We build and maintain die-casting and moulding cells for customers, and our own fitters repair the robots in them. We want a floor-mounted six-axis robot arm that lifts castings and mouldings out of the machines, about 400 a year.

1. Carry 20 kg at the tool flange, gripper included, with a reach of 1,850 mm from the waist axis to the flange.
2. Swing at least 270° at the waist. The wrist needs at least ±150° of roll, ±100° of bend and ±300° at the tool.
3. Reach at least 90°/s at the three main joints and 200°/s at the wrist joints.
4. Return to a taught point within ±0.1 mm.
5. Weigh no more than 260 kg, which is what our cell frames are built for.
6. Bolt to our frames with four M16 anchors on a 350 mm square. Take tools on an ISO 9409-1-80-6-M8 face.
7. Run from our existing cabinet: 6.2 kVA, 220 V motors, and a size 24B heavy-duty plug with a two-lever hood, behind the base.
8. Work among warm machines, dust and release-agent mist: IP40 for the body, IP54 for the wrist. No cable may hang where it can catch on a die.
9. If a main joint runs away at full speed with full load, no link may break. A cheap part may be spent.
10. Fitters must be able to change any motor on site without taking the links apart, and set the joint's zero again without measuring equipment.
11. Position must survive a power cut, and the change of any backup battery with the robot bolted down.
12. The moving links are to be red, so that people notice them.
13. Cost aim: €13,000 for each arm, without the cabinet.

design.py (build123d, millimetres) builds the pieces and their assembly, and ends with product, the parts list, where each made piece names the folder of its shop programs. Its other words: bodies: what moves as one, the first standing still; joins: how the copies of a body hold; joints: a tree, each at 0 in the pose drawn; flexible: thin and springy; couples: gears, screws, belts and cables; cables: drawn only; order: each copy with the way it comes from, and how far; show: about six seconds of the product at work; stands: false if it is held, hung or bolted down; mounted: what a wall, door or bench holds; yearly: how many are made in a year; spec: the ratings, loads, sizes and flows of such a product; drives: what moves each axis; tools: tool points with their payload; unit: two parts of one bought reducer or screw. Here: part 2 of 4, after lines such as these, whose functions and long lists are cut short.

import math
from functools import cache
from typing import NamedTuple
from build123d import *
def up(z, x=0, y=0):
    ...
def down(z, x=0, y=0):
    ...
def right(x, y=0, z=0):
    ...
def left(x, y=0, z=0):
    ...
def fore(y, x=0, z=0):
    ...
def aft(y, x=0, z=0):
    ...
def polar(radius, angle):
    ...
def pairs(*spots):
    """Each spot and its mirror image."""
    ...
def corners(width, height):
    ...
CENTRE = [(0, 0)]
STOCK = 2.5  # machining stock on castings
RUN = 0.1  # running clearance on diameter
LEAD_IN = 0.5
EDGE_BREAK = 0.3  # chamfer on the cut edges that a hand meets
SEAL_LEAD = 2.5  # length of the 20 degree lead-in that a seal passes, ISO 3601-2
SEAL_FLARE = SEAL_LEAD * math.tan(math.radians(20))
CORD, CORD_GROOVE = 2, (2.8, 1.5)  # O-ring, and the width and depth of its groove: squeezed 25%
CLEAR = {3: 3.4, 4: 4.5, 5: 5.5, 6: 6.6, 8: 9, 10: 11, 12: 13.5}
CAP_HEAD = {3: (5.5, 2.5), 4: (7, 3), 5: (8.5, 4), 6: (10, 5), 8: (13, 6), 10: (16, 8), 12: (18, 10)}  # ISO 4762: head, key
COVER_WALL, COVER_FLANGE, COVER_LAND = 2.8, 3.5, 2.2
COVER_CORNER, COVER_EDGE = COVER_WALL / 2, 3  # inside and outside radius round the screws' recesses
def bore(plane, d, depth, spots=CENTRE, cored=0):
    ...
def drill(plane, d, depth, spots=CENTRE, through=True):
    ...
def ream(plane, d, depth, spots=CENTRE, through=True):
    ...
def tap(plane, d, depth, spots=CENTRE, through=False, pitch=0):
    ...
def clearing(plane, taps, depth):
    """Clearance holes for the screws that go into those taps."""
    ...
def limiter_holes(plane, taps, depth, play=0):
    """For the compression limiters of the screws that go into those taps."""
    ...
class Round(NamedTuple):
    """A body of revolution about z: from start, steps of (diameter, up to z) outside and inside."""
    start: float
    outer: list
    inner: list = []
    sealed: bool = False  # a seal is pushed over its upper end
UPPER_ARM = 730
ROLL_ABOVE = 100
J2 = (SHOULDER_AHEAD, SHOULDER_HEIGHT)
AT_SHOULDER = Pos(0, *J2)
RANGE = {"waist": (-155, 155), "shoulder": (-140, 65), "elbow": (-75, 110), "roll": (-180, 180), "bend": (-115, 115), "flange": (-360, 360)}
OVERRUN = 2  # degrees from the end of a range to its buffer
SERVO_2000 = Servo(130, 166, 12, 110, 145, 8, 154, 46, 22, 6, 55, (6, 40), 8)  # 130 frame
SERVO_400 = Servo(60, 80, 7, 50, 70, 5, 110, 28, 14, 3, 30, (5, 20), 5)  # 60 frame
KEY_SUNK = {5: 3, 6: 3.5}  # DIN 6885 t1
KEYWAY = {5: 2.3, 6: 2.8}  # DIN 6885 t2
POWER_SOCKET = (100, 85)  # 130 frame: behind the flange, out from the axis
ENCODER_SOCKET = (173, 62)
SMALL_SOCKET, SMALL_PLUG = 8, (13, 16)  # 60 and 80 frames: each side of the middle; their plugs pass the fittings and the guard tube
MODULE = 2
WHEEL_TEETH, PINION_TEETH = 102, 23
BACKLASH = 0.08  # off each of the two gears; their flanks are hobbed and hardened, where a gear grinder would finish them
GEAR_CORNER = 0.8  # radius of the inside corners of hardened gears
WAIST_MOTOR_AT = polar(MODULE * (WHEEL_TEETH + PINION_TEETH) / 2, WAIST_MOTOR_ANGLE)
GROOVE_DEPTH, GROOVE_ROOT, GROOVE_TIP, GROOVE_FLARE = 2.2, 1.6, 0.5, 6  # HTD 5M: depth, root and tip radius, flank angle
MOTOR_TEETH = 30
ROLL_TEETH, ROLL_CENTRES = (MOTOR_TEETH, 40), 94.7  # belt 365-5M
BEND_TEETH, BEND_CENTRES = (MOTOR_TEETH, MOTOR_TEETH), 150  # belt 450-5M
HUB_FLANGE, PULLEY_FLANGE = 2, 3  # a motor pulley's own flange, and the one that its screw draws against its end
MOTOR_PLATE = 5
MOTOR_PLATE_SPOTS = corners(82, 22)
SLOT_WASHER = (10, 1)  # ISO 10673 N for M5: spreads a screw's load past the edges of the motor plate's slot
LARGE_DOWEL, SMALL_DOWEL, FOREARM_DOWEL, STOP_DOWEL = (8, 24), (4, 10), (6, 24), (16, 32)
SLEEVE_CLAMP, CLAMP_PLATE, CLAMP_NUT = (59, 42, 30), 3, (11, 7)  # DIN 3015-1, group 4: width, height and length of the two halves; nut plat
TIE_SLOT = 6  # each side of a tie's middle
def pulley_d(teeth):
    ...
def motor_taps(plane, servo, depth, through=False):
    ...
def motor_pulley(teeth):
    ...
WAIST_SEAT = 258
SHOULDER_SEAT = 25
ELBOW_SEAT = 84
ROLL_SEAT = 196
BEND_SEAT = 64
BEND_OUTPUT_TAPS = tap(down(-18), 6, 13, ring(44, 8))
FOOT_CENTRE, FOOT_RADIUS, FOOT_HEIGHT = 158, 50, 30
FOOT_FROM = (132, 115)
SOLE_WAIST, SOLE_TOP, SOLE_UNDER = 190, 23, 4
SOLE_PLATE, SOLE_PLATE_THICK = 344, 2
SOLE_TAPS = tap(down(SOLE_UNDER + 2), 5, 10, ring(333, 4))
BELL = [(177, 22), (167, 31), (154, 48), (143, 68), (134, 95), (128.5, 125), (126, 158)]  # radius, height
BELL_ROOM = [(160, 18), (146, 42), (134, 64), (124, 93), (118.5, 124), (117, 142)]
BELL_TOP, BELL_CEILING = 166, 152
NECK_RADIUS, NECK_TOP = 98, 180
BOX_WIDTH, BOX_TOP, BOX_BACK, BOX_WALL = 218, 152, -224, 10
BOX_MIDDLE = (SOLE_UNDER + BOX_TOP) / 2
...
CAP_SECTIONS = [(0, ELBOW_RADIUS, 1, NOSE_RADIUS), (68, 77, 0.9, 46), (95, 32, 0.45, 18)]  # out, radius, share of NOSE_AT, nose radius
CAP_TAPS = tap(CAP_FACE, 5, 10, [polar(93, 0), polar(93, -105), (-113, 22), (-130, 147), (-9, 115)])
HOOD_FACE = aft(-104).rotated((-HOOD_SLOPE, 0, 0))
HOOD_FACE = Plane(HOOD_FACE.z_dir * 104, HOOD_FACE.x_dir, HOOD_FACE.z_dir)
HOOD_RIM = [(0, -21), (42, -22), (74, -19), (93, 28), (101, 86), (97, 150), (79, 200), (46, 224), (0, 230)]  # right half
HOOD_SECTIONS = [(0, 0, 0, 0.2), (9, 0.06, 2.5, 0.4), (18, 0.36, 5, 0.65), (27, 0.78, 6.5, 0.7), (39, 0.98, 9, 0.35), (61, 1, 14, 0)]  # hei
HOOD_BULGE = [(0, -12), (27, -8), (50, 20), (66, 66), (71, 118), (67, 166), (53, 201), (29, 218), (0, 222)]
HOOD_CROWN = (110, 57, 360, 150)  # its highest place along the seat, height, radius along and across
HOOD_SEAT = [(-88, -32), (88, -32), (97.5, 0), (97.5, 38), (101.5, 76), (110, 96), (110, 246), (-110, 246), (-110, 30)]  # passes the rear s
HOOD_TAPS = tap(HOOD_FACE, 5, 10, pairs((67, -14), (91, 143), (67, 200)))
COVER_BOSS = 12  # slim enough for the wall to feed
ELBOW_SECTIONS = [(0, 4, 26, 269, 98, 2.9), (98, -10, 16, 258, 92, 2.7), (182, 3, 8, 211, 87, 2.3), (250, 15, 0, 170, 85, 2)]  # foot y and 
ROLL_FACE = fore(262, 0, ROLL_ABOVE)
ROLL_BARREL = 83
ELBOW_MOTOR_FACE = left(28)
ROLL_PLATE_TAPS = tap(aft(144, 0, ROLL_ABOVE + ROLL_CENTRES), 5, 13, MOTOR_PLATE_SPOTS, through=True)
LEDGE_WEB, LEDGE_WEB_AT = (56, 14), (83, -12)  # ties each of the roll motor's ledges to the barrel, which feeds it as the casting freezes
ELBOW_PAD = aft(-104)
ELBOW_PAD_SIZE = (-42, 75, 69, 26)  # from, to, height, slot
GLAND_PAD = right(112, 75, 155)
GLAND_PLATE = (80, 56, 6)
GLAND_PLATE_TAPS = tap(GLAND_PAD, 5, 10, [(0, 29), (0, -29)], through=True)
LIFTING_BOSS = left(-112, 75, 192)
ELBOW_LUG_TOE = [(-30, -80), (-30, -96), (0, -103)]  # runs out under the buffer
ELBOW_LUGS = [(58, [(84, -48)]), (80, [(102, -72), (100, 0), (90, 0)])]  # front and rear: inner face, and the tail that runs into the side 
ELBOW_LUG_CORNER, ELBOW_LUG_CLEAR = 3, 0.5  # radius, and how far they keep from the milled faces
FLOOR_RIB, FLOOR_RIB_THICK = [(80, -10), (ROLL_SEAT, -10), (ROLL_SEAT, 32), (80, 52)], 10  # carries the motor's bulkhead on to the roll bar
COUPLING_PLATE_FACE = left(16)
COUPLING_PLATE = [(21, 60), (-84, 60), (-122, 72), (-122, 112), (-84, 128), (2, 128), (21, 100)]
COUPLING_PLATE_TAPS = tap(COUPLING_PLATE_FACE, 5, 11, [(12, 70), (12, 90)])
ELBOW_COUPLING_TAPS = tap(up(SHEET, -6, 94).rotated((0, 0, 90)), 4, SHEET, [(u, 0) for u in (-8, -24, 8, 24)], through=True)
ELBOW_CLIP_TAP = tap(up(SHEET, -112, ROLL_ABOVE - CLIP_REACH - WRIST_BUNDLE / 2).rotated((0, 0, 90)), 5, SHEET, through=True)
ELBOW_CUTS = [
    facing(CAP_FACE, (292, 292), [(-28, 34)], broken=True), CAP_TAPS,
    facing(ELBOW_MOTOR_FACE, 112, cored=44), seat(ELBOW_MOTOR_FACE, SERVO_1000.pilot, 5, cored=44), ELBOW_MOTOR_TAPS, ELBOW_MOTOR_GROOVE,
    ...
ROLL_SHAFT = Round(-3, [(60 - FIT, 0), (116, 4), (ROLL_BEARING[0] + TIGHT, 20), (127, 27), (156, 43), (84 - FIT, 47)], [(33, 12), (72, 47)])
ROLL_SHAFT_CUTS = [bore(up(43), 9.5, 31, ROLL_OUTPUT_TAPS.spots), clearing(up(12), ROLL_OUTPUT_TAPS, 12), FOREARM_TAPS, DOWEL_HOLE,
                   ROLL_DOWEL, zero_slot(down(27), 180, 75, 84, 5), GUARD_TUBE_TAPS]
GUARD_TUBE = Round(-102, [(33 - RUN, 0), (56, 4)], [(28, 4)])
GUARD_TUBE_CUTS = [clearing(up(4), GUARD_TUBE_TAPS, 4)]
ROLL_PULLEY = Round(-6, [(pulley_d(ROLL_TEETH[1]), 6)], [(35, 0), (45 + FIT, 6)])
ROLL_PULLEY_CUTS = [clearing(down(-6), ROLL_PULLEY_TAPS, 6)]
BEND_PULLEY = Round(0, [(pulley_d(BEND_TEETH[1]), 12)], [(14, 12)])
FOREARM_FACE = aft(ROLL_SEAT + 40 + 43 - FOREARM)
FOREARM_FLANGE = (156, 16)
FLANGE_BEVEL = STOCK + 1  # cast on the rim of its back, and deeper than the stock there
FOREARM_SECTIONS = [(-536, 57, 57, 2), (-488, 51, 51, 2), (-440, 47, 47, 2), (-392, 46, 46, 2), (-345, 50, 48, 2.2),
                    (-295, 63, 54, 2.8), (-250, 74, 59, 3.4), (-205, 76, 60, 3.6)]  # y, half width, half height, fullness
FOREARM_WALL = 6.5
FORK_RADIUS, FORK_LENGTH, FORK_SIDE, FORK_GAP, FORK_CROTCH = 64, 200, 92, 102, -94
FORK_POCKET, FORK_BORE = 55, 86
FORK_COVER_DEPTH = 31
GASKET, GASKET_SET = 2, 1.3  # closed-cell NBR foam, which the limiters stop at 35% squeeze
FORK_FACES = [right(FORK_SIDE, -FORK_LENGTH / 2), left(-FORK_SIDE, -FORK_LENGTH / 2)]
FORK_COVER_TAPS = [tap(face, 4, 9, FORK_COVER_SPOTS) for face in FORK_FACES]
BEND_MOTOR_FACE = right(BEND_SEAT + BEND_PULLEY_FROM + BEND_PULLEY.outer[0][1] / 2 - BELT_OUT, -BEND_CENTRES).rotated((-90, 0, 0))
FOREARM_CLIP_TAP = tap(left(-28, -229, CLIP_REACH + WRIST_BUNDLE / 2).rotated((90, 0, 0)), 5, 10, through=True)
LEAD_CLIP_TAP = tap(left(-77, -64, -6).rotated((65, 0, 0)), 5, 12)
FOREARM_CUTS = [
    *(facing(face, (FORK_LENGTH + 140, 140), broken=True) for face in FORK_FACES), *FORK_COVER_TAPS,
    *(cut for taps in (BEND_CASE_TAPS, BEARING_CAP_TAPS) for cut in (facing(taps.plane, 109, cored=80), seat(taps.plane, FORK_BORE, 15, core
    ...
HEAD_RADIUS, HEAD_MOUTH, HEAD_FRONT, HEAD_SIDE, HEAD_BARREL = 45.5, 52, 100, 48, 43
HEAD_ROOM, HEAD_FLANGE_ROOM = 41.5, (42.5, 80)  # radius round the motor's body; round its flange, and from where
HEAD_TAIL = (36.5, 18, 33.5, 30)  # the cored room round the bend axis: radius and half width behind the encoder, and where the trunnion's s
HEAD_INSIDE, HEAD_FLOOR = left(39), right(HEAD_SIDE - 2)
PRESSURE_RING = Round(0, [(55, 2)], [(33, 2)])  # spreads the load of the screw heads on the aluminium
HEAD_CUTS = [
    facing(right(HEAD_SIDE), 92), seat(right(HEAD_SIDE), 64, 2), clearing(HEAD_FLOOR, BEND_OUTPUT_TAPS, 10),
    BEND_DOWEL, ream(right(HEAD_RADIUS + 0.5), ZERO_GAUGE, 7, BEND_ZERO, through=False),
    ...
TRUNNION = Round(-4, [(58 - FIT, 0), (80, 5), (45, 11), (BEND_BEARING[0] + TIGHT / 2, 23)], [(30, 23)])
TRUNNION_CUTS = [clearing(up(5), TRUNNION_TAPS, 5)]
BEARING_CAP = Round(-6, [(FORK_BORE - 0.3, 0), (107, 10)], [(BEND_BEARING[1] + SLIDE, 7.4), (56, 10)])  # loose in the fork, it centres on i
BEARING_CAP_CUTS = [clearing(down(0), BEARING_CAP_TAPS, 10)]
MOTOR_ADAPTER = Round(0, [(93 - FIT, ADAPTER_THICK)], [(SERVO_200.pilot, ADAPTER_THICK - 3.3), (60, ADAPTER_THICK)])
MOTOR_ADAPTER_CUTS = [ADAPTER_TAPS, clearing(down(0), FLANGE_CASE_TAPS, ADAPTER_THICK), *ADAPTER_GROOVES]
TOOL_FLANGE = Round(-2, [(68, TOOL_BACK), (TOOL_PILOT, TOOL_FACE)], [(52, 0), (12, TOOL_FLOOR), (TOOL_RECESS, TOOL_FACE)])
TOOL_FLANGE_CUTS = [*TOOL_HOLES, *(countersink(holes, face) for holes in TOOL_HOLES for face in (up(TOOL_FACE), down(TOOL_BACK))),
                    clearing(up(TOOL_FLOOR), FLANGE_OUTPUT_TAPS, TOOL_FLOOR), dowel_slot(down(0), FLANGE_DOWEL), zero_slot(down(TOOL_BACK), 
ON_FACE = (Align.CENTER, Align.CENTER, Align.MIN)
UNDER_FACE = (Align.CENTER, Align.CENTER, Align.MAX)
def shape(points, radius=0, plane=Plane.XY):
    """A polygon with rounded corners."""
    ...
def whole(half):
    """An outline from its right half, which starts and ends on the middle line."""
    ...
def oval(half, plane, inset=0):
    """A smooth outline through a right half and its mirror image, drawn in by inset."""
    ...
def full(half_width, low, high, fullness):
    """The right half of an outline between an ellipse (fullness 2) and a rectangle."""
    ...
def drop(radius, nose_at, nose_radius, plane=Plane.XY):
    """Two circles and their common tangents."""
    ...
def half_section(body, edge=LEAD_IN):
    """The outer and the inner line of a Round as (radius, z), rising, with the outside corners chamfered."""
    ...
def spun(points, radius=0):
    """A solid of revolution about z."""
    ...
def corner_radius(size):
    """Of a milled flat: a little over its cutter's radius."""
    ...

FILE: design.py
def cutter(cut):
    """What a Cut takes away at one spot."""
    with BuildPart() as tool:
        if isinstance(cut.size, list):
            extrude(shape(cut.size, corner_radius(cut.size)), cut.over)
        elif isinstance(cut.size, tuple):
            with BuildSketch():
                RectangleRounded(*cut.size, corner_radius(cut.size))
            extrude(amount=cut.over)
        elif cut.kind == "groove":
            for side, mode in ((1, Mode.ADD), (-1, Mode.SUBTRACT)):
                Cylinder((cut.size + side * CORD_GROOVE[0]) / 2, cut.depth, align=UNDER_FACE, mode=mode)
        elif cut.kind == "sink":
            Cone(cut.size / 2 - cut.depth, cut.size / 2 + cut.depth, 2 * cut.depth, align=UNDER_FACE)
        elif cut.kind == "back":
            with BuildSketch(up(-cut.depth)):
                Circle(cut.size / 2)
                Circle(cut.cored / 2, mode=Mode.SUBTRACT)
            extrude(amount=-cut.over)
        else:
            with Locations((0, 0, cut.over)):
                Cylinder(cut.size / 2, cut.over + cut.depth, align=UNDER_FACE)
            if cut.kind == "seat":
                flare, lead = (SEAL_FLARE, SEAL_LEAD) if cut.sealed else (LEAD_IN, LEAD_IN)
                Cone(cut.size / 2, cut.size / 2 + flare, lead, align=UNDER_FACE)
            if cut.kind == "ream" and not cut.through:
                Cylinder(cut.size / 2 - 0.1, cut.depth + 1, align=UNDER_FACE)
            if cut.kind == "tap" and not cut.through:
                Cylinder((cut.size - cut.pitch) / 2, cut.depth + 2 * cut.pitch, align=UNDER_FACE)
    return tool.part


def places(cut, lift=0):
    return [cut.plane.location * Pos(u, v, lift) for u, v in cut.spots]


def machine(cuts):
    """Takes the cuts out of the part that is being built."""
    if cuts:
        add([place * tool for cut, tool in zip(cuts, map(cutter, cuts)) for place in places(cut)], mode=Mode.SUBTRACT)


def turned(body, cuts=(), edge=LEAD_IN):
    outer, inner = half_section(body, edge)
    with BuildPart() as part:
        revolve(shape([*outer, *inner[::-1]], plane=Plane.XZ), Axis.Z)
        machine(cuts)
    return part.part


def bosses(plane, d, height, spots=CENTRE, stock=STOCK):
    """Drafted bosses that end in a face, with their stock."""
    boss = Solid.make_cone(d / 2 + (height + stock) / 30, d / 2, height + stock)
    return [plane.location * Pos(u, v, -height) * boss for u, v in spots]


def blend(part, radius):
    """Rounds the corner where the last feature meets the rest."""
    fillet(part.edges(Select.NEW), radius)


def outlines(part, cut):
    """Of the face that a facing cut has left at each of its spots."""
    faces = [face for face in part.faces().filter_by(cut.plane) if abs(cut.plane.to_local_coords(face.center()).Z) < 0.01]
    return [min(faces, key=lambda face: (face.center() - place.position).length).outer_wire() for place in places(cut)]


def casting(skin, room, cuts=()):
    with BuildPart() as part:
        add(skin)
        add(room, mode=Mode.SUBTRACT)
        machine([cut for cut in cuts if cut.kind == "face"])
        if edges := [edge for cut in cuts if cut.broken for wire in outlines(part, cut) for edge in wire.edges()]:
            chamfer(edges, EDGE_BREAK)
        machine([cut for cut in cuts if cut.kind != "face"])
    return part.part


def scalloped(body, spots, scallop, rounded=False):
    """A moulded cover's outside and its hollow, with an upright land at the rim and a drafted recess for each screw."""
    halves = []
    for inset, floor in ((0, COVER_FLANGE), (COVER_WALL, -2)):
        with BuildPart() as recess:
            Cone(scallop / 2 + inset, scallop / 2 + inset + 4, 110, align=ON_FACE)
            if rounded and not inset:
                fillet(recess.edges().sort_by(Axis.Z)[0], COVER_CORNER)
        with BuildPart() as part:
            add(body(inset))
            with Locations(*((u, v, floor) for u, v in spots)):
                add(recess.part, mode=Mode.SUBTRACT)
            if rounded:
                rims = [part.edges().sort_by_distance(edge.center())[0] for edge in part.edges(Select.NEW) if edge.center().Z > 0]
                fillet(rims, COVER_CORNER if inset else COVER_EDGE)
            if not inset:
                extrude(part.faces().sort_by(Axis.Z)[0], COVER_LAND, dir=(0, 0, 1))
        halves.append(part.part)
    return halves


def cover(outside, hollow, taps):
    with BuildPart() as part:
        add(outside)
        add(hollow, mode=Mode.SUBTRACT)
        machine([limiter_holes(up(COVER_FLANGE), taps, COVER_FLANGE)])
    return part.part


def keyway(d, key, start, end):
    """The slot in a hub, on its +x side."""
    return Solid.make_box(d / 2 + KEYWAY[key[0]], key[0], end - start, Plane((0, -key[0] / 2, start)))


def key_place(d, key, middle):
    return Plane((d / 2 - KEY_SUNK[key[0]], 0, middle), (0, 0, 1), (1, 0, 0)).location


def motor_key_place(servo):
    return key_place(servo.shaft, servo.key, (servo.shoulder + servo.reach) / 2)


def tooth_gaps(teeth, plane):
    """The gaps between involute teeth of 20 degrees; a tooth stands on +x."""
    pitch, pressure = MODULE * teeth / 2, math.radians(20)
    base, root, tip = pitch * math.cos(pressure), pitch - 1.25 * MODULE, pitch + 1.1 * MODULE

    def flank(radius, side):
        roll = math.acos(min(base / radius, 1))
        half = (math.pi * MODULE / 2 + BACKLASH) / (2 * pitch) + math.tan(roll) - roll - math.tan(pressure) + pressure
        return polar(radius, 180 / teeth + side * math.degrees(half))

    foot = max(base, root)
    with BuildSketch() as gap:
        with BuildLine():
            for side in (1, -1):
                ThreePointArc(*(flank(r, side) for r in (foot, pitch, tip)))
                if foot > root:
                    Line(flank(root, side), flank(foot, side))
            for radius in (root, tip):
                Line(flank(radius, 1), flank(radius, -1))
        make_face()
    return [plane.location * Rot(0, 0, 360 * k / teeth) * gap.face() for k in range(teeth)]


def groove_flank(teeth, inset=0):
    """One flank of an HTD groove on +x, or the line inset from it: where the root's arc ends, and where the tip's arc starts and ends."""
    radius = pulley_d(teeth) / 2
    way, out = Vector(polar(1, GROOVE_FLARE)), Vector(polar(1, GROOVE_FLARE + 90))
    root = Vector(radius - GROOVE_DEPTH + GROOVE_ROOT, 0)
    aside = root.dot(out) + GROOVE_ROOT + GROOVE_TIP
    tip = out * aside + way * math.sqrt((radius - 0.95 * GROOVE_TIP) ** 2 - aside ** 2)
    return [(p.X, p.Y) for p in (root + out * (GROOVE_ROOT - inset), tip - out * (GROOVE_TIP + inset), tip + tip.normalized() * (GROOVE_TIP + inset))]


def belt_grooves(teeth, plane):
    foot, shoulder, crest = groove_flank(teeth)
    with BuildSketch() as groove:
        with BuildLine():
            ThreePointArc(foot, (pulley_d(teeth) / 2 - GROOVE_DEPTH, 0), (foot[0], -foot[1]))
            flank = [Line(foot, shoulder), RadiusArc(shoulder, crest, -GROOVE_TIP), Line(crest, (crest[0] + 2, 0))]
            mirror(flank, Plane.XZ)
        make_face()
    return [plane.location * Rot(0, 0, 360 * k / teeth) * groove.face() for k in range(teeth)]


# ---------------------------------------------------------------- castings

def sole_outline(plane):
    """Four round feet and the hollow sides between them."""
    dip = SOLE_WAIST - FOOT_CENTRE
    hollow = (FOOT_CENTRE ** 2 + dip ** 2 - FOOT_RADIUS ** 2) / (2 * (FOOT_RADIUS - dip))
    foot = Vector(FOOT_CENTRE, FOOT_CENTRE)
    x, y, _ = foot + (Vector(SOLE_WAIST + hollow, 0) - foot).normalized() * FOOT_RADIUS
    with BuildSketch(plane) as sketch:
        with BuildLine():
            for angle in range(0, 360, 90):
                for arc in ([(x, -y), (SOLE_WAIST, 0), (x, y)], [(x, y), foot + polar(FOOT_RADIUS, 45), (y, x)]):
                    ThreePointArc(*(Vector(p).rotate(Axis.Z, angle) for p in arc))
        make_face()
    return sketch.sketch


@cache
def base_skin():
    with BuildPart() as part:
        # Sole and feet
        extrude(sole_outline(up(SOLE_UNDER)), FOOT_HEIGHT - SOLE_UNDER, taper=2)
        extrude(sole_outline(down(SOLE_UNDER)), SOLE_UNDER + STOCK, taper=2)
        for half, plane in zip(FOOT_FROM, (aft(0), right(0))):
            for level, way in ((SOLE_TOP, 10), (SOLE_UNDER, -10)):
                relief = [(-half + 1, level), (half - 1, level), (half + 1, level + way), (-half - 1, level + way)]
                extrude(shape(relief, plane=plane), 220, both=True, mode=Mode.SUBTRACT)
        with BuildPart(mode=Mode.PRIVATE) as bell:
            # Connection box
            with BuildSketch(aft(-20)) as box:
                with Locations((0, BOX_MIDDLE)):
                    Trapezoid(BOX_WIDTH + 5, BOX_TOP - SOLE_UNDER, 88.9)
                fillet(box.vertices().group_by(Axis.Y)[-1], 10)
            extrude(amount=-BOX_BACK + STOCK - 20)
            # Waist stop
            extrude(shape(whole(STOP_BLOCK), 5, up(BOX_TOP - 1)), STOP_BLOCK_TOP - BOX_TOP + 1, taper=1.1)
            blend(bell, 7)
            extrude(shape(STOP_BRIDGE, 5, up(BOX_TOP - 1)), STOP_BRIDGE_TOP - BOX_TOP + 1, taper=1.1)
            blend(bell, 3)
            # Bell and neck
            with BuildSketch(Plane.XZ) as section:
                with BuildLine():
                    Spline(*BELL)
                    RadiusArc(BELL[-1], (BELL[-1][0] - 8, BELL_TOP), -8.5)
                    Polyline((BELL[-1][0] - 8, BELL_TOP), (NECK_RADIUS + 4, BELL_TOP), (NECK_RADIUS + 0.5, BELL_TOP + 4), (NECK_RADIUS, NECK_TOP + STOCK),
                             (0, NECK_TOP + STOCK), (0, BELL[0][1]), BELL[0])
                make_face()
            revolve(axis=Axis.Z)
            fillet([edge for edge in bell.edges(Select.NEW) if edge.center().Z > FOOT_HEIGHT], 2.8)
            # The stop's buttress and ridge
            extrude(shape(whole(STOP_BUTTRESS)[1:], 5, up(STOP_BRIDGE_TOP - 1)), STOP_BUTTRESS_TOP - STOP_BRIDGE_TOP + 1, taper=1.1)
            blend(bell, 3)
            extrude(shape(whole(WAIST_STOP), 5, up(STOP_BLOCK_TOP)), WAIST_STOP_TOP - STOP_BLOCK_TOP, taper=1.1)
            # Rib over the grease drain
            with BuildSketch(up(BELL_CEILING - 58, 0, WAIST_DRAIN.plane.origin.Y - 20)):
                RectangleRounded(24, 48, 5)
            extrude(amount=80, taper=1.1)
        add(bell.part)
    return part.part


@cache
def base_room():
    with BuildPart() as part:
        with BuildSketch(Plane.XZ):
            with BuildLine():
                Spline(*BELL_ROOM)
                RadiusArc(BELL_ROOM[-1], (BELL_ROOM[-1][0] - 10, BELL_CEILING), -10.5)
                Polyline((BELL_ROOM[-1][0] - 10, BELL_CEILING), (48, BELL_CEILING), (47, NECK_TOP + 10), (0, NECK_TOP + 10), (0, -10), (BELL_ROOM[0][0] - 1, -10), BELL_ROOM[0])
            make_face()
        revolve(axis=Axis.Z)
        with BuildSketch(BOX_FACE.offset(10)) as mouth:
            RectangleRounded(BOX_WIDTH - 2 * BOX_WALL, BOX_TOP - SOLE_UNDER - 2 * BOX_WALL, 2)
            with Locations(*BOX_TAPS.spots):
                RectangleRounded(20, 18, 7, mode=Mode.SUBTRACT)
        extrude(amount=BOX_BACK + 20)
        # Beams under the waist stop
        with Locations(*((0, y, STOP_BEAM[1]) for y in STOP_BEAMS)):
            Box(BOX_WIDTH - BOX_WALL, STOP_BEAM[0], BOX_TOP - STOP_BEAM[1], align=ON_FACE, mode=Mode.SUBTRACT)
        # Web for the battery and its board
        with Locations((62, WEB_AT, BOX_MIDDLE)):
            Box(80, 8, BOX_TOP - SOLE_UNDER - BOX_WALL, mode=Mode.SUBTRACT)
        for taps in (BOARD_TAPS, HOLDER_TAPS):
            add(bosses(taps.plane, 7, 8, taps.spots), mode=Mode.SUBTRACT)
        add(bosses(BASE_CLIP_TAP.plane, 16, 64, stock=0), mode=Mode.SUBTRACT)
    return part.part


def make_base():
    return casting(base_skin(), base_room(), BASE_CUTS)


def slab(sketch, thick, edge):
    """An outline drawn out along its normal, with the edges of both faces rounded."""
    with BuildPart() as part:
        extrude(sketch, thick)
        fillet([e for face in part.faces().filter_by(Plane(sketch.face())) for e in face.edges()], edge)
    return part.part


def turret_tower(rib):
    """Shoulder drum with its motor face and zeroing tab, the rib, and the bracket of the rear stop."""
    with BuildPart() as part:
        with Locations(right(DRUM_LEFT, *J2)):
            Cone(DRUM_RADIUS, DRUM_RADIUS + 1, DRUM_RIGHT - DRUM_LEFT, align=ON_FACE)
        fillet(part.edges().sort_by(Axis.X)[0], 7)
        add(rib)
        blend(part, 5)
        add(slab(shape([(-18, 120), (18, 120), (12, 157), (-12, 157)], 4, right(ZERO_TAB[0], *J2)), ZERO_TAB[1], 2))
        blend(part, 4)
        add(bosses(SHOULDER_MOTOR_FACE, 178, 4))
        x, y, top = BACK_STOP_FACE.origin
        add(slab(shape([(30, 430), (x + 20, 466), (x + 20, top), (30, top)], 3, aft(y + 16)), 32, 2))
    return part.part


@cache
def turret_skin():
    under = WAIST_SEAT - STOCK
    with BuildPart() as part:
        # Gear drum, pinion well and motor pad
        with Locations(up(under)):
            Cone(TURRET_RADIUS + 1, TURRET_RADIUS, TURRET_TOP - under, align=ON_FACE)
        fillet(part.edges().sort_by(Axis.Z)[-1], 6)
        with Locations((*WAIST_MOTOR_AT, under)):
            Cone(39, 41, PAD_UNDER - under + 2, align=ON_FACE)
        blend(part, 5)
        with BuildSketch(up(PAD_UNDER, *WAIST_MOTOR_AT)):
            RectangleRounded(PAD_SIDE, PAD_SIDE, 10)
        extrude(amount=PAD_TOP + STOCK - PAD_UNDER)
        blend(part, 5)
        # Rib, and the pedestal with its flared foot
        rib = slab(shape(RIB, 6, right(RIB_LEFT)), RIB_RIGHT - RIB_LEFT, 3)
        add(rib)
        blend(part, 5)
        add(slab(shape(PEDESTAL, 8, right(DRUM_LEFT + 2)), DRUM_RIGHT - DRUM_LEFT - 4, 6))
        blend(part, 5)
        add(slab(shape([(-68, 322), (87, 322), (48, 366), (20, 374), (-32, 374)], 5, aft(96)), 34, 3))
        blend(part, 3)
        add(turret_tower(rib))
        # Rim with the transport lugs, the zeroing lug, and the nose that carries the stop pin
        with BuildPart(mode=Mode.PRIVATE) as rim:
            with BuildSketch(Plane.XZ) as section:
                Polygon((0, under), (RIM_RADIUS, under), (RIM_RADIUS, RIM_TOP), (TURRET_RADIUS + 4, RIM_TOP), (TURRET_RADIUS - 4, RIM_TOP + 12), (0, RIM_TOP + 12), align=None)
                fillet([v for v in section.vertices() if v.Y == RIM_TOP], 6)
            revolve(axis=Axis.Z)
            with BuildSketch(right(0)):
                with Locations(*LUG_SPOTS):
                    RectangleRounded(*LUG_SECTION, 5)
            extrude(amount=LUG_REACH, both=True)
            with BuildPart() as lug:
                extrude(shape(ZERO_LUG, 6, up(under)), RIM_TOP - under + 1)
                fillet(lug.edges().group_by(Axis.Z)[-1], 4)
            extrude(shape([(-50, 120), (58, 120), (50, 196), (-22, 196)], 12, up(under)), RIM_TOP - under - 1, taper=2)
        add(rim.part)
        with Locations(STOP_SOCKET.plane):
            add(spun([(0, -10), (29, -10), (27, -47), (14, -62), (0, -62)]))
        for face, size, ahead in ((TURRET_GLAND_FACE, RIB_PLATE, 0), (FRONT_STOP_FACE, (80, 27), 4)):
            with BuildSketch(face.offset(STOCK)):
                with Locations((ahead, 0)):
                    RectangleRounded(*size, 6)
            extrude(amount=-8)
        for taps in (SHELF_TAPS, GUARD_TAPS):
            add(bosses(taps.plane, 14, 6, taps.spots))
        add(bosses(WAIST_GREASE.plane, 16, 5, stock=0))
    return part.part


@cache
def turret_room():
    with BuildPart() as part:
        # Gear room, cable opening and pinion well
        ceiling = GEAR_CEILING - STOCK
        add(spun([(0, WAIST_SEAT - 10), (103.5, WAIST_SEAT - 10), (102.5, ceiling), (33, ceiling), (32, TURRET_TOP + 6), (0, TURRET_TOP + 6)]))
        with Locations((*WAIST_MOTOR_AT, 286)):
            Cone(28.5, 30, PAD_TOP + 10 - 286, align=ON_FACE)
        # Shoulder gear room
        with Locations(right(0, *J2)):
            add(spun([(0, -32), (31, -32), (32, 4), (94, 4), (100, 10), (101, SHOULDER_SEAT + STOCK), (119.5, SHOULDER_SEAT + STOCK), (120.5, 60), (0, 60)]))
        # Pocket in the pedestal
        extrude(shape([(126, 322), (202, 322), (220, 356), (126, 356)], 8, right(24)), -50)
    return part.part


def make_turret():
    return casting(turret_skin(), turret_room(), TURRET_CUTS)


def arm_outline(inset):
    """The arm seen along its axes: two hubs and hollow flanks."""
    lower, waist, upper = ARM_LOWER - inset, ARM_WAIST - inset, ARM_UPPER - inset
    top = Vector(0, UPPER_ARM)
    with BuildSketch(right(90)) as sketch:
        with BuildLine():
            ThreePointArc(polar(lower, 172), (0, -lower), polar(lower, 8))
            flank = Spline(polar(lower, 8), (waist, 0.6 * UPPER_ARM), top + polar(upper, -5), tangents=[polar(1, 98), polar(1, 85)])
            ThreePointArc(top + polar(upper, -5), top + (0, upper), top + polar(upper, 185))
            mirror(flank, Plane.YZ)
        make_face()
    return sketch.sketch


def arm_bow(inset):
    """The arm seen from behind, with crowned faces."""
    sections = []
    for z, inner, outer in ARM_BOW[1:-1] if inset else ARM_BOW:
        with BuildSketch(up(z)) as section:
            with BuildLine():
                arcs = [ThreePointArc((x - crown, -110), (x, 0), (x - crown, 110)) for x, crown in ((inner + inset, -ARM_CROWN), (outer - inset, ARM_CROWN))]
                for end in (0, 1):
                    Line(arcs[0] @ end, arcs[1] @ end)
            make_face()
        sections.append(section.sketch.wire())
    return Solid.make_loft(sections)


@cache
def arm_skin():
    with BuildPart() as part:
        extrude(arm_outline(0), 160, dir=(1, 0, 0))
        add(arm_bow(0), mode=Mode.INTERSECT)
        fillet([e for face in part.faces().sort_by(SortBy.AREA)[-2:] for e in face.edges()], ARM_EDGE)
        # Shoulder hub and stop peg
        with Locations(right(LOWER_HUB_FACE.origin.X - STOCK)):
            Cylinder(ARM_LOWER - 1, 44, align=ON_FACE)
        near, far = PEG_RADII
        with BuildSketch(right(PEG_TIP - STOCK)) as peg:
            Circle(far)
            Circle(near, mode=Mode.SUBTRACT)
            Polygon((0, 0), polar(2 * far, 90 - PEG_ANGLE), polar(2 * far, 90 + PEG_ANGLE), align=None, mode=Mode.INTERSECT)
            fillet(peg.vertices(), 4)
        extrude(amount=74)
        blend(part, 4)
        extrude(shape([(102, near + 2), (112, 94), (130, 94), (130, near + 2)], plane=aft(0)), 8, both=True)
        # Elbow hub with its ribs, and the lug for the buffers
        face = UPPER_HUB_FACE.origin.X
        with Locations(right(face, 0, UPPER_ARM)):
            add(spun([(0, -STOCK), (UPPER_HUB_RADIUS, -STOCK), (UPPER_HUB_RADIUS, 5), (84, 6), (80, 8), (79, 24), (0, 24)]))
        for angle in range(45, 360, 45):
            plane = aft(0, face, UPPER_ARM).rotated((angle, 0, 0))
            extrude(shape([(2, 72), (2, UPPER_HUB_RADIUS - 1), (6, UPPER_HUB_RADIUS - 1), (34, 83), (34, 72)], plane=plane), 4, both=True)
        tip, half, near, far = ARM_LUG
        with BuildSketch(right(tip + ELBOW_BUFFER[0] + 1, 0, UPPER_ARM - (near + far) / 2)):
            RectangleRounded(2 * half + 10, far - near, 2)  # its shoulders keep the buffers from turning
        extrude(amount=27)
        blend(part, 3)
        with BuildSketch(right(tip, 0, UPPER_ARM - (near + far) / 2)):
            RectangleRounded(2 * half, far - near, 2)
        extrude(amount=ELBOW_BUFFER[0] + 1)
        for face in ARM_BOSSES:
            add(bosses(face, 21, 19, ARM_BOSS_SPOTS))
            blend(part, 3)
        for face, radius, depth in ARM_GREASE_ROOMS:
            with Locations(face.offset(STOCK)):
                Cone(radius - 2, radius, depth + STOCK, align=UNDER_FACE, mode=Mode.SUBTRACT)
    return part.part


@cache
def arm_room():
    low, high = ARM_HOLLOW
    with BuildPart() as part:
        extrude(arm_outline(ARM_WALL), 160, dir=(1, 0, 0))
        with Locations((170, 0, low)):
            Box(200, 220, high - low, align=ON_FACE, mode=Mode.INTERSECT)
        add(arm_bow(ARM_WALL), mode=Mode.INTERSECT)
        fillet(part.edges(), 6)
        # Screw pockets, and the windows that lead the harness from them into the hollow
        for floor, radius, flare in ((LOWER_POCKET, 81, 14), (UPPER_POCKET, 63, 3)):
            with Locations(floor.offset(STOCK)):
                Cone(radius, radius + flare, 100, align=ON_FACE)
        width, height, outward, inward = CLAMP_WINDOW
        for face in CLAMP_FACES:
            with BuildSketch(face.offset(-CLAMP_WALL).location * aft(inward, 0, -height / 2).location):
                RectangleRounded(width, height, 3)
            extrude(amount=inward + outward)
            with Locations(face.offset(-CLAMP_WALL)):
                Box(SLEEVE_CLAMP[0], SLEEVE_CLAMP[2] + 4, CLAMP_WALL + 2, align=ON_FACE, mode=Mode.SUBTRACT)  # the clamp's seat
    return part.part


def make_upper_arm():
    return casting(arm_skin(), arm_room(), ARM_CUTS)


def elbow_loft(inset):
    """From the hood's seat forward to the roll barrel."""
    sections = [oval(HOOD_RIM, HOOD_FACE.offset(STOCK), 1.4 * inset)]
    for y, z, lean, height, half_width, fullness in ELBOW_SECTIONS:
        sections.append(oval(full(half_width, 0, height, fullness), aft(y, 0, z).rotated((-lean, 0, 0)), inset))
    return Solid.make_loft([s.outer_wire() for s in sections])

@cache
def elbow_skin():
    with BuildPart() as part:
        # Drum with its nose and rim
        extrude(drop(ELBOW_RADIUS, NOSE_AT, NOSE_RADIUS, right(ELBOW_LEFT - STOCK)), 180, dir=(1, 0, 0))
        with Locations(right(ELBOW_LEFT - STOCK)):
            Cylinder(ELBOW_RADIUS, 230, align=ON_FACE)
        add(elbow_loft(0))
        blend(part, 3)
        with Locations(right(ELBOW_RIGHT)):
            add(spun([(0, -13), (ELBOW_RADIUS - 1, -13), (ELBOW_RADIUS + 2.5, -9), (ELBOW_RADIUS + 2.5, STOCK), (0, STOCK)]))
        with Locations(ROLL_FACE.offset(STOCK)):
            Cylinder(ROLL_BARREL, 24, align=UNDER_FACE)
        # Forked pad for the user's equipment
        start, end, height, slot = ELBOW_PAD_SIZE
        with BuildSketch(ELBOW_PAD.offset(STOCK)) as pad:
            with Locations((end - height / 2, 0)):
                Circle(height / 2)
                Rectangle(end - height / 2 - start, height, align=(Align.MAX, Align.CENTER))
            with Locations((start, 0)):
                RectangleRounded(88, slot, 6, mode=Mode.SUBTRACT)
            fillet(pad.vertices().group_by(Axis.X)[0], 8)
        extrude(amount=-14)
        with BuildSketch(GLAND_PAD.offset(STOCK)):
            SlotOverall(*GLAND_PLATE[:2], rotation=90)
        extrude(amount=-40)
        blend(part, 4)
        add(bosses(LIFTING_BOSS, 22, 36, stock=0))
        blend(part, 4)
        # Lugs that meet the arm's buffers
        _, half, near, far = ARM_LUG
        flank = half + ELBOW_BUFFER[2]
        with BuildPart():
            for limit, side, (inner, tail) in zip(RANGE["elbow"], (1, -1), ELBOW_LUGS):
                lug = [*ELBOW_LUG_TOE, (flank, ELBOW_LUG_CORNER - near), (flank, -far), (flank + 18, -far + 2), *tail]
                plane = right(inner).rotated((side * OVERRUN - limit, 0, 0))
                extrude(shape([(side * u, v) for u, v in lug], ELBOW_LUG_CORNER, plane), ELBOW_RIGHT - ELBOW_LUG_CLEAR - inner)
            with BuildSketch(HOOD_FACE.offset(STOCK)):
                add(shape(HOOD_SEAT, corner_radius(HOOD_SEAT)))
                offset(amount=ELBOW_LUG_CLEAR)
            extrude(amount=far, mode=Mode.SUBTRACT)
    return part.part


@cache
def elbow_room():
    bulkhead = ELBOW_MOTOR_FACE.origin.X
    with BuildPart() as part:
        add(elbow_loft(ELBOW_WALL))
        with Locations(fore(ROLL_SEAT - 16)):
            Box(300, 600, 100, align=ON_FACE, mode=Mode.SUBTRACT)
        with Locations(right(bulkhead - STOCK)):
            Cylinder(ELBOW_RADIUS - 1, 100, align=ON_FACE, mode=Mode.SUBTRACT)
        extrude(shape(FLOOR_RIB, plane=right(bulkhead - STOCK)), FLOOR_RIB_THICK, mode=Mode.SUBTRACT)
        extrude(drop(ELBOW_RADIUS - ELBOW_WALL, NOSE_AT, NOSE_RADIUS - ELBOW_WALL, right(bulkhead - STOCK)), bulkhead - ELBOW_LEFT + 8, dir=(-1, 0, 0))
        # A rib for the coupling plate, bosses for the covers, ledges for the roll motor, and metal behind the pad
        with BuildSketch(COUPLING_PLATE_FACE):
            SlotArc(Edge.make_line(*COUPLING_PLATE_TAPS.spots), COVER_BOSS)
        extrude(amount=-12, mode=Mode.SUBTRACT)
        for taps in (CAP_TAPS, HOOD_TAPS):
            with Locations(*places(taps, 12)):
                Cylinder(COVER_BOSS / 2, 30, align=UNDER_FACE, mode=Mode.SUBTRACT)
        with BuildSketch(ROLL_PLATE_TAPS.plane.offset(STOCK)):
            with Locations(*pairs((72, 0))):
                RectangleRounded(78, 42, 4)
        extrude(amount=-ROLL_PLATE_TAPS.depth - STOCK, mode=Mode.SUBTRACT)
        with BuildSketch(ROLL_PLATE_TAPS.plane):
            with Locations(*pairs(LEDGE_WEB_AT)):
                RectangleRounded(*LEDGE_WEB, 4)
        extrude(amount=ROLL_PLATE_TAPS.plane.origin.Y - ROLL_SEAT, mode=Mode.SUBTRACT)
        with Locations(ELBOW_PAD):
            Box(90, 66, 14, align=UNDER_FACE, mode=Mode.SUBTRACT)
        # Pocket over the roll bore, gear room, roll bore and harness hole; the gear room's mouth is cast thick, to feed the rim and the lugs
        loft([shape([(-half, 181), (half, 181), (half - 14, top), (14 - half, top)], 5, aft(y)) for y, half, top in ((176, 44, 217), (212, 32, 197))])
        with Locations(right(0)):
            add(spun([(0, 20), (23, 20), (23, 46), (51, 46), (58, 35), (89, 35), (93, 39), (93, 55), (77, 61),
                      (77, ELBOW_SEAT + STOCK), (88, ELBOW_SEAT + STOCK), (89, 126), (0, 126)]))
        with Locations(fore(ROLL_SEAT, 0, ROLL_ABOVE)):
            add(spun([(0, -24), (56, -24), (56.5, STOCK), (68, STOCK), (69.5, 76), (0, 76)]))
        with Locations(GLAND_PAD.offset(10)):
            Cylinder(19, 30, align=UNDER_FACE)
        with BuildSketch(GLAND_PAD.offset(-GLAND_PLATE_TAPS.depth)):
            SlotOverall(GLAND_PLATE[0] - 13, GLAND_PLATE[1] - 13, rotation=90)
        extrude(amount=-34)
    return part.part


def make_elbow_housing():
    return casting(elbow_skin(), elbow_room(), ELBOW_CUTS)


def forearm_loft(inset):
    return Solid.make_loft([oval(full(wide, -high, high, fullness), aft(y), inset).outer_wire() for y, wide, high, fullness in FOREARM_SECTIONS])


@cache
def forearm_skin():
    with BuildPart() as part:
        for face in (right, left):
            with BuildSketch(face(0, -FORK_LENGTH / 2)):
                SlotCenterToCenter(FORK_LENGTH, 2 * FORK_RADIUS + 4)
            extrude(amount=FORK_SIDE + STOCK, taper=math.degrees(math.atan(2 / FORK_SIDE)))
        add(forearm_loft(0))
        blend(part, 4)
        d, thick = FOREARM_FLANGE[0], FOREARM_FLANGE[1] + STOCK
        with Locations(FOREARM_FACE):
            add(spun([(0, STOCK), (d / 2, STOCK), (d / 2, FLANGE_BEVEL - thick), (d / 2 - FLANGE_BEVEL, -thick), (59, -thick), (54, -thick - 7), (0, -thick - 7)]))
    return part.part


@cache
def forearm_room():
    with BuildPart() as part:
        add(forearm_loft(FOREARM_WALL))
        # The pockets' floors run into the wall at 45 degrees, so that no metal heaps up behind them
        with Locations(right(BEND_SEAT - 9, -FORK_LENGTH), left(9 - BEND_SEAT, -FORK_LENGTH)):
            Cone(FORK_POCKET + 3, FORK_POCKET + 33, 30, align=ON_FACE, mode=Mode.SUBTRACT)
        with Locations(FOREARM_FACE):
            Cylinder(70, FOREARM_FLANGE[1] + 2, align=UNDER_FACE, mode=Mode.SUBTRACT)
            Cylinder(38, 50)
        # Motor room, the motor's window and the cables' window
        with BuildSketch(right(-BEND_SEAT + 6, -BEND_CENTRES - 14)):
            RectangleRounded(124, 110, 24)
        extrude(amount=2 * BEND_SEAT - 14)
        with BuildSketch(right(0, -BEND_CENTRES)):
            RectangleRounded(70, 64, 6)
        extrude(amount=FORK_SIDE)
        with BuildSketch(left(0, 2 - FORK_LENGTH)):
            RectangleRounded(92, 72, 20)
        extrude(amount=FORK_SIDE)
        # Belt and cable pockets, bores, and the gap for the head
        for face in FORK_FACES:
            with BuildSketch(face.offset(BEND_SEAT + STOCK - FORK_SIDE)):
                SlotCenterToCenter(FORK_LENGTH, 2 * FORK_POCKET)
            extrude(amount=FORK_SIDE - BEND_SEAT + 8)
        with Locations(right(0)):
            Cylinder(40.5, 2 * FORK_SIDE)
        with BuildSketch(up(0)):
            RectangleRounded(FORK_GAP, -2 * FORK_CROTCH, 14)
        extrude(amount=FORK_RADIUS + 10, both=True)
        # Ledges for the motor plate, and a rib and a boss for the cable clips
        with BuildSketch(BEND_MOTOR_FACE.offset(STOCK)):
            with Locations(*pairs((47, 0))):
                RectangleRounded(28, 38, 4)
        extrude(amount=-22, mode=Mode.SUBTRACT)
        with BuildSketch(FOREARM_CLIP_TAP.plane):
            with Locations((-18, 0)):
                SlotOverall(52, 16)
        extrude(amount=-FOREARM_CLIP_TAP.depth, mode=Mode.SUBTRACT)
        add(bosses(LEAD_CLIP_TAP.plane, 13, 13, stock=0), mode=Mode.SUBTRACT)
    return part.part


def make_forearm():
    return casting(forearm_skin(), forearm_room(), FOREARM_CUTS)


def bullet(radius, *front):
    """A solid about y with a round tail."""
    with BuildPart() as part:
        with BuildSketch():
            with BuildLine():
                ThreePointArc((0, -radius), polar(radius, -45), (radius, 0))
                Polyline((radius, 0), *front, (0, front[-1][1]), (0, -radius))
            make_face()
        revolve(axis=Axis.Y)
    return part.part


@cache
def head_skin():
    with BuildPart() as part:
        add(bullet(HEAD_RADIUS, (HEAD_RADIUS, 66), (HEAD_MOUTH, 84), (HEAD_MOUTH, HEAD_FRONT + STOCK)))
        with Locations(right(0)):
            Cylinder(HEAD_BARREL, 2 * (HEAD_SIDE + STOCK))
        blend(part, 2)
    return part.part


@cache
def head_room():
    with BuildPart() as part:
        for radius, start in ((HEAD_ROOM, 0), HEAD_FLANGE_ROOM):
            with BuildSketch(fore(start)):
                Rectangle(65, 65)
                Circle(radius, mode=Mode.INTERSECT)
            extrude(amount=HEAD_FRONT + 10 - start)
        deep, middle, shallow, outer = HEAD_TAIL
        side = HEAD_INSIDE.origin.X - STOCK
        with Locations(right(0)):
            add(spun([(0, -side), (shallow, -side), (shallow, -outer), (deep, -middle), (deep, middle), (shallow, outer), (shallow, side), (0, side)]))
            Cylinder(26.5, HEAD_SIDE + 10, align=UNDER_FACE)
    return part.part


def make_wrist_head():
    return casting(head_skin(), head_room(), HEAD_CUTS)


# ---------------------------------------------------------------- covers

def cap_body(inset):
    with BuildPart() as part:
        sections = []
        for k, (out, radius, share, nose) in enumerate(CAP_SECTIONS):
            level = out - inset * (0.2, 0.6, 1)[k]
            sections.append(drop(radius - inset, (-NOSE_AT[0] * share, NOSE_AT[1] * share), nose - inset, up(level)))
        loft(sections, ruled=True)
        fillet([e for e in part.edges() if e.bounding_box().min.Z > 10 and e.bounding_box().size.Z < 0.1], 9 - inset)
    return part.part


@cache
def side_cap_form():
    return scalloped(cap_body, CAP_TAPS.spots, 24, rounded=True)


def make_side_cap():
    return cover(*side_cap_form(), CAP_TAPS)


def hood_body(inset):
    along, height, long_radius, cross_radius = HOOD_CROWN
    with BuildPart() as part:
        loft([oval([tuple(Vector(rim) * (1 - share) + Vector(bulge) * share)[:2] for rim, bulge in zip(HOOD_RIM, HOOD_BULGE)], up(level - inset * downward), drawn_in + inset)
              for level, share, drawn_in, downward in HOOD_SECTIONS])
        with Locations(right(0, along, height - long_radius)):
            Torus(long_radius - cross_radius, cross_radius - inset, mode=Mode.INTERSECT)
        fillet(part.faces().sort_by(Axis.Z)[-1].edges(), 7 - inset)
    return part.part


@cache
def rear_hood_form():
    return scalloped(hood_body, HOOD_TAPS.spots, 21, rounded=True)


def make_rear_hood():
    return cover(*rear_hood_form(), HOOD_TAPS)


def fork_cover_body(inset):
    with BuildPart() as part:
        with BuildSketch():
            SlotCenterToCenter(FORK_LENGTH, 2 * (FORK_RADIUS - inset))
        extrude(amount=FORK_COVER_DEPTH - inset, taper=12)
        fillet(part.edges().group_by(Axis.Z)[-1], 10 - inset)
    return part.part


def fork_rim():
    with BuildSketch() as sketch:
        SlotCenterToCenter(FORK_LENGTH, 2 * FORK_RADIUS)
        SlotCenterToCenter(FORK_LENGTH, 2 * FORK_POCKET, mode=Mode.SUBTRACT)
    return sketch.sketch


@cache
def fork_cover_form():
    return scalloped(fork_cover_body, FORK_COVER_TAPS[0].spots, 11)


def make_fork_cover():
    return cover(*fork_cover_form(), FORK_COVER_TAPS[0])


def make_fork_gasket():
    with BuildPart() as part:
        extrude(fork_rim(), GASKET)
        machine([limiter_holes(up(GASKET), FORK_COVER_TAPS[0], GASKET, RUN)])
    return part.part


# ---------------------------------------------------------------- turned pieces

def make_cable_tube():
    root, low = TUBE_GROOVE
    with BuildPart() as part:
        add(turned(CABLE_TUBE, CABLE_TUBE_CUTS))
        with BuildSketch(up(low)):
            Circle(root / 2 + CORD)
            Circle(root / 2, mode=Mode.SUBTRACT)
        extrude(amount=CORD_GROOVE[0], mode=Mode.SUBTRACT)
    return part.part


def make_tube_liner():
    outer, _ = half_section(TUBE_LINER)
    inside, top = TUBE_LINER.inner[0]
    with BuildPart() as part:
        with BuildSketch(Plane.XZ) as section:
            Polygon(*outer, (inside / 2, top), (inside / 2, TUBE_LINER.start), align=None)
            fillet(section.vertices().group_by(Axis.X)[0], LINER_MOUTH)
        revolve(axis=Axis.Z)
        machine(TUBE_LINER_CUTS)
    return part.part


def circle_edge(part, d, z):
    return part.edges().sort_by_distance((0, d / 2, z))[0]


def make_waist_gear():
    with BuildPart() as part:
        add(turned(WAIST_WHEEL, WAIST_WHEEL_CUTS))
        fillet(circle_edge(part, WAIST_WHEEL.inner[1][0], WAIST_WHEEL.inner[0][1]), GEAR_CORNER)
        extrude(tooth_gaps(WHEEL_TEETH, up(0)), WAIST_WHEEL.outer[0][1], dir=(0, 0, 1), mode=Mode.SUBTRACT)
    return part.part


def make_waist_pinion():
    start, end = PINION_FACE
    with BuildPart() as part:
        add(turned(WAIST_PINION))
        fillet(circle_edge(part, WAIST_PINION.outer[0][0], start), GEAR_CORNER)
        extrude(tooth_gaps(PINION_TEETH, up(start)), end - start, dir=(0, 0, 1), mode=Mode.SUBTRACT)
        add(keyway(SERVO_2000.shaft, SERVO_2000.key, WAIST_PINION.start, end), mode=Mode.SUBTRACT)
    return part.part


def make_pinion_washer():
    return turned(PINION_WASHER, [PINION_WASHER_HOLE])


def pulley(body, teeth, cuts=(), keyed=True):
    end = body.outer[-1][1]
    start = body.outer[-2][1] if len(body.outer) > 1 else body.start
    with BuildPart() as part:
        add(turned(body, cuts))
        extrude(belt_grooves(teeth, up(start)), end - start, dir=(0, 0, 1), mode=Mode.SUBTRACT)
        if keyed:
            add(keyway(SERVO_400.shaft, SERVO_400.key, body.start, end), mode=Mode.SUBTRACT)
    return part.part


def make_motor_pulley():
    return pulley(motor_pulley(MOTOR_TEETH), MOTOR_TEETH)


def make_roll_pulley():
    return pulley(ROLL_PULLEY, ROLL_TEETH[1], ROLL_PULLEY_CUTS, keyed=False)


def make_bend_pulley():
    return pulley(BEND_PULLEY, BEND_TEETH[1])


def make_stop_pin():
    return turned(STOP_PIN, STOP_PIN_CUTS)


def make_roll_shaft():
    return turned(ROLL_SHAFT, ROLL_SHAFT_CUTS)


def make_guard_tube():
    return turned(GUARD_TUBE, GUARD_TUBE_CUTS)


def make_trunnion():
    return turned(TRUNNION, TRUNNION_CUTS)


def make_bearing_cap():
    return turned(BEARING_CAP, BEARING_CAP_CUTS)


def make_motor_adapter():
    return turned(MOTOR_ADAPTER, MOTOR_ADAPTER_CUTS)


def make_tool_flange():
    return turned(TOOL_FLANGE, TOOL_FLANGE_CUTS)


# ---------------------------------------------------------------- plates, brackets and buffers

CONNECTOR_PLATE_TAPS = tap(up(BOX_PLATE, *CONNECTOR_AT), 6, BOX_PLATE, CONNECTOR_PLATE_SPOTS, through=True)
CONNECTOR_TAPS = tap(up(CONNECTOR_PLATE_THICK, 0, CONNECTOR_RAISED), 4, CONNECTOR_PLATE_THICK, CONNECTOR_SPOTS, through=True)
PLATE_MOTOR_TAPS = motor_taps(down(0), SERVO_400, MOTOR_PLATE, through=True)
GLAND_TAP = tap(up(GLAND_PLATE[2]), GLAND_THREAD, GLAND_PLATE[2], through=True)
FRONT_STOP_ANGLE = 180 + RANGE["shoulder"][0] - OVERRUN - PEG_ANGLE  # of the buffer's face, forward from plumb
FRONT_BUFFER_FACE = Plane(FRONT_STOP_FACE.location.inverse() * AT_SHOULDER * Rot(FRONT_STOP_ANGLE, 0, 0) * fore(-FRONT_BUFFER[2], 73, -sum(PEG_RADII) / 2).location)
FRONT_BUFFER_TAPS = tap(FRONT_BUFFER_FACE, 4, 10, BUFFER_SPOTS)
FRONT_STOP_CUTS = [bore(up(FRONT_STOP_LENGTH), 17, 11, FRONT_STOP_TAPS.spots), clearing(up(FRONT_STOP_LENGTH - 11), FRONT_STOP_TAPS, 30),
                   ream(down(0), STOP_DOWEL[0], STOP_DOWEL[1] / 2 + 0.5, through=False)]  # blind, so that the dowel is shut in
FRONT_STOP = [(-36, -13), *(tuple(FRONT_BUFFER_FACE.from_local_coords((0, v)))[:2] for v in (-17, 17)), (-36, 13)]
BUFFER_UNDER_HEAD = 4  # the button heads lie deeper than a buffer gives


def plate(width, height, radius, thick, cuts=(), window=None):
    with BuildPart() as part:
        with BuildSketch():
            RectangleRounded(width, height, radius)
            if window:
                with Locations(window[0]):
                    RectangleRounded(*window[1], 4, mode=Mode.SUBTRACT)
        extrude(amount=thick)
        machine(cuts)
    return part.part


def make_sole_plate():
    thick = SOLE_PLATE_THICK
    return turned(Round(0, [(SOLE_PLATE, thick)]), [clearing(up(thick), SOLE_TAPS, thick)], edge=0)


def make_box_plate():
    cuts = [clearing(up(BOX_PLATE), BOX_TAPS, BOX_PLATE), CONNECTOR_PLATE_TAPS]
    return plate(BOX_WIDTH - 1, BOX_TOP - SOLE_UNDER, 10, BOX_PLATE, cuts, (CONNECTOR_AT, (140, 68)))


def make_connector_plate():
    thick = CONNECTOR_PLATE_THICK
    return plate(*CONNECTOR_PLATE, 6, thick, [clearing(up(thick), CONNECTOR_PLATE_TAPS, thick), CONNECTOR_TAPS], ((0, CONNECTOR_RAISED), CONNECTOR_WINDOW))


def connector_lid_form():
    """The box's raised cover, and its hollow: it guards the contacts until the cabinet's cable is plugged in. Four barbs snap over the housing's pegs."""
    width, height, depth = CONNECTOR_LID
    tip, under = CONNECTOR_PEG[1] / 2, CONNECTOR_PEG_SPOTS[0][1] - CONNECTOR_PEG[0] / 2
    barb = [(tip + 1, under - 3.5), (tip - LID_BARB, under - LID_BARB), (tip + 1, under + 1)]
    with BuildPart() as outside:
        with BuildSketch():
            RectangleRounded(width, height, 6)
        extrude(amount=depth, taper=1)
        fillet(outside.edges().group_by(Axis.Z)[-1], LID_WALL + 1)
    with BuildPart() as hollow:
        with BuildSketch():
            RectangleRounded(width - 2 * LID_WALL, height - 2 * LID_WALL, 6 - LID_WALL)
        extrude(amount=depth - LID_WALL, taper=1)
        fillet(hollow.edges().group_by(Axis.Z)[-1], 1)
        for x, _ in CONNECTOR_PEG_SPOTS:
            for side in (1, -1):
                extrude(shape([(side * y, z) for y, z in barb], plane=right(x)), CONNECTOR_PEG[0] / 2, both=True, mode=Mode.SUBTRACT)
    return outside.part, hollow.part


def make_connector_lid():
    return casting(*connector_lid_form())


def make_gland_plate():
    length, width, thick = GLAND_PLATE
    with BuildPart() as part:
        with BuildSketch():
            SlotOverall(length, width, rotation=90)
        extrude(amount=thick)
        machine([clearing(up(thick), GLAND_PLATE_TAPS, thick), GLAND_TAP])
    return part.part


def make_rib_plate():
    """Carries the turret's fitting."""
    thick = GLAND_PLATE[2]
    return plate(*RIB_PLATE, 6, thick, [clearing(up(thick), RIB_PLATE_TAPS, thick), GLAND_TAP])


def make_coupling_plate():
    """The wrist's cables are plugged and clipped on it, behind the roll belt"""
    with BuildPart() as part:
        extrude(shape(COUPLING_PLATE, 6), SHEET)
        machine([clearing(up(SHEET), COUPLING_PLATE_TAPS, SHEET), ELBOW_COUPLING_TAPS, ELBOW_CLIP_TAP])
    return part.part


def make_pressure_ring():
    thick = PRESSURE_RING.outer[0][1]
    return turned(PRESSURE_RING, [clearing(up(thick), BEND_OUTPUT_TAPS, thick)], edge=0)


def make_motor_plate():
    """Its slots tension the belt"""
    with BuildPart() as part:
        with BuildSketch() as sketch:
            Rectangle(64, 64)
            Rectangle(98, 41)
            fillet(sketch.vertices(), 4)
            Circle(SERVO_400.pilot / 2 + 0.2, mode=Mode.SUBTRACT)
            with Locations(*MOTOR_PLATE_SPOTS):
                SlotCenterToCenter(4, CLEAR[5], rotation=90, mode=Mode.SUBTRACT)
        extrude(amount=MOTOR_PLATE)
        machine([PLATE_MOTOR_TAPS])
    return part.part


def make_pulley_flange():
    """Keeps the pulley on its shaft and the belt on the pulley"""
    return turned(Round(0, [(round(pulley_d(MOTOR_TEETH)) + 7, PULLEY_FLANGE)], [(CLEAR[5], PULLEY_FLANGE)]), edge=0)


def tie_slots(spots, angle=0, plane=Plane.XY):
    """A pair of slots at each spot, for a tie round cables that run along y, turned by angle."""
    with BuildSketch(plane) as sketch:
        with Locations(*(Pos(spot) * Rot(0, 0, angle) for spot in spots)), Locations(*pairs((TIE_SLOT, 0))):
            SlotOverall(9, 3, rotation=90)
    return sketch.sketch


def bracket(sizes, holes):
    """An angle of sheet: its flange lies on z = 0, and its leg stands at the -y edge."""
    width, above, below, reach = sizes
    with BuildPart() as part:
        with BuildSketch(right(0)) as section:
            Polygon((above, 0), (above, SHEET), (SHEET - below, SHEET), (SHEET - below, reach), (-below, reach), (-below, 0), align=None)
            for corner, radius in (((-below, 0), 2 * SHEET), ((SHEET - below, SHEET), SHEET)):
                fillet(section.vertices().sort_by_distance(corner)[0], radius)
        extrude(amount=width / 2, both=True)
        machine([drill(up(SHEET), CLEAR[5], SHEET, holes)])
    return part.part


def make_cable_shelf():
    """The waist's and the shoulder's cables are tied under it."""
    with BuildPart() as part:
        add(bracket(SHELF, SHELF_TAPS.spots))
        extrude(tie_slots(SHELF_TIES, 90, aft(-SHELF[2])), -SHEET, mode=Mode.SUBTRACT)
    return part.part


def make_cable_guard():
    return bracket(GUARD, GUARD_HOLES)


def make_stop_block():
    with BuildPart() as part:
        extrude(shape(FRONT_STOP, 3), FRONT_STOP_LENGTH)
        machine([*FRONT_STOP_CUTS, FRONT_BUFFER_TAPS])
    return part.part


def buffer_cuts(size, taps):
    thick = size[2]
    return [bore(up(thick), 2 * taps.size, thick - BUFFER_UNDER_HEAD, taps.spots), clearing(up(BUFFER_UNDER_HEAD), taps, BUFFER_UNDER_HEAD)]


def buffer(size, taps):
    width, height, thick = size
    return plate(width, height, 3, thick, buffer_cuts(size, taps))


def make_waist_buffer():
    return turned(WAIST_BUFFER)


def make_shoulder_buffer():
    return buffer(SHOULDER_BUFFER, BACK_STOP_TAPS)


def make_front_buffer():
    return buffer(FRONT_BUFFER, FRONT_BUFFER_TAPS)


def make_elbow_buffer():
    return buffer(ELBOW_BUFFER, ARM_BUFFER_TAPS[0])


def make_battery_holder():
    """Three cells snap into it"""
    d, length = CELL
    with BuildPart() as part:
        with BuildSketch():
            RectangleRounded(3 * CELL_PITCH, length + 5, 2)
        extrude(amount=CELL_AXIS - 3)
        with Locations((0, 0, HOLDER_BACK)):
            Box(4 * CELL_PITCH, length + 0.6, CELL_AXIS, align=ON_FACE, mode=Mode.SUBTRACT)
        with BuildSketch(aft(0, 0, CELL_AXIS)):
            with GridLocations(CELL_PITCH, 0, 3, 1):
                Circle(d / 2 + 1.7)
                Circle(d / 2 + 0.1, mode=Mode.SUBTRACT)
                Rectangle(d - 1, d, align=(Align.CENTER, Align.MIN), mode=Mode.SUBTRACT)
        extrude(amount=10, both=True)
        machine([clearing(up(HOLDER_BACK), HOLDER_TAPS, HOLDER_BACK)])
    return part.part


def make_battery_board():
    width, height, thick = BOARD
    return plate(width, height, BOARD_RADIUS, thick, [drill(up(thick), 3.2, thick, BOARD_TAPS.spots)])


# ---------------------------------------------------------------- bought parts

@cache
def make_screw(d, length, button=False):
    """ISO 4762, or ISO 7380 with a button head."""
    head, key = CAP_HEAD[d]
    crown = [(0.875 * d, 0), (0.875 * d, 0.1 * d), (0.7 * d, 0.37 * d), (0.42 * d, 0.55 * d)] if button else [(head / 2, 0), (head / 2, 0.9 * d), (head / 2 - 0.09 * d, d)]
    top = crown[-1][1]
    with BuildPart() as part:
        add(spun([(0, -length), (d / 2 - 0.4, -length), (d / 2, 0.4 - length), (d / 2, 0), *crown, (0, top)]))
        with BuildSketch(up(top)):
            RegularPolygon((key - button) / 2, 6, major_radius=False)
        extrude(amount=-0.55 * top, mode=Mode.SUBTRACT)
    return part.part


@cache
def make_washer_screw(d, length):
    """ISO 10644: a cap screw on its captive washer, which stands on z = 0; as one body"""
    outside, thick = SLOT_WASHER
    with BuildPart() as part:
        Cylinder(outside / 2, thick, align=ON_FACE)
        with Locations(up(thick)):
            add(make_screw(d, length))
    return part.part


def rotor_steps(servo, journal_gap=0, air_gap=0):
    """Rear journal, brake disc, magnet core and front journal."""
    journal, back = servo.shaft + 6 + journal_gap, -servo.body
    return [(journal, 0.9 * back - air_gap / 2), (0.6 * servo.side + air_gap, 0.86 * back + air_gap / 2), (journal, 0.68 * back - air_gap / 2),
            (0.5 * servo.side + air_gap, 0.18 * back + air_gap / 2), (journal, servo.shoulder)]

def round_socket(plane, flange, d, height):
    """A circular socket on a square flange, with its mouth in the plane."""
    with BuildPart() as part:
        with BuildSketch(plane.offset(-12)):
            RectangleRounded(flange, flange, 4)
        extrude(amount=12 - height)
        with Locations(plane):
            Cylinder(d / 2, 12, align=UNDER_FACE)
            Cylinder(d / 2 - 2, 3, align=UNDER_FACE, mode=Mode.SUBTRACT)
            with Locations((0, d / 2 - 2)):
                Box(2.5, 3, 4, align=UNDER_FACE)  # key
        with BuildSketch(plane.offset(-12)):
            with Locations(*corners(flange - 8, flange - 8)):
                Circle(2.5)
        extrude(amount=2)
    return part.part


def small_socket(servo, side):
    """The mouth of a 60 or 80 frame's power (1) or encoder (-1) socket."""
    return aft(14 - servo.side / 2 - servo.outlet, side * SMALL_SOCKET, -servo.body - SMALL_PLUG[1] / 2)


def socket_of(servo, power):
    if servo is not SERVO_2000:
        return small_socket(servo, 1 if power else -1)
    behind, out = POWER_SOCKET if power else ENCODER_SOCKET
    return aft(-out, 0, -behind)
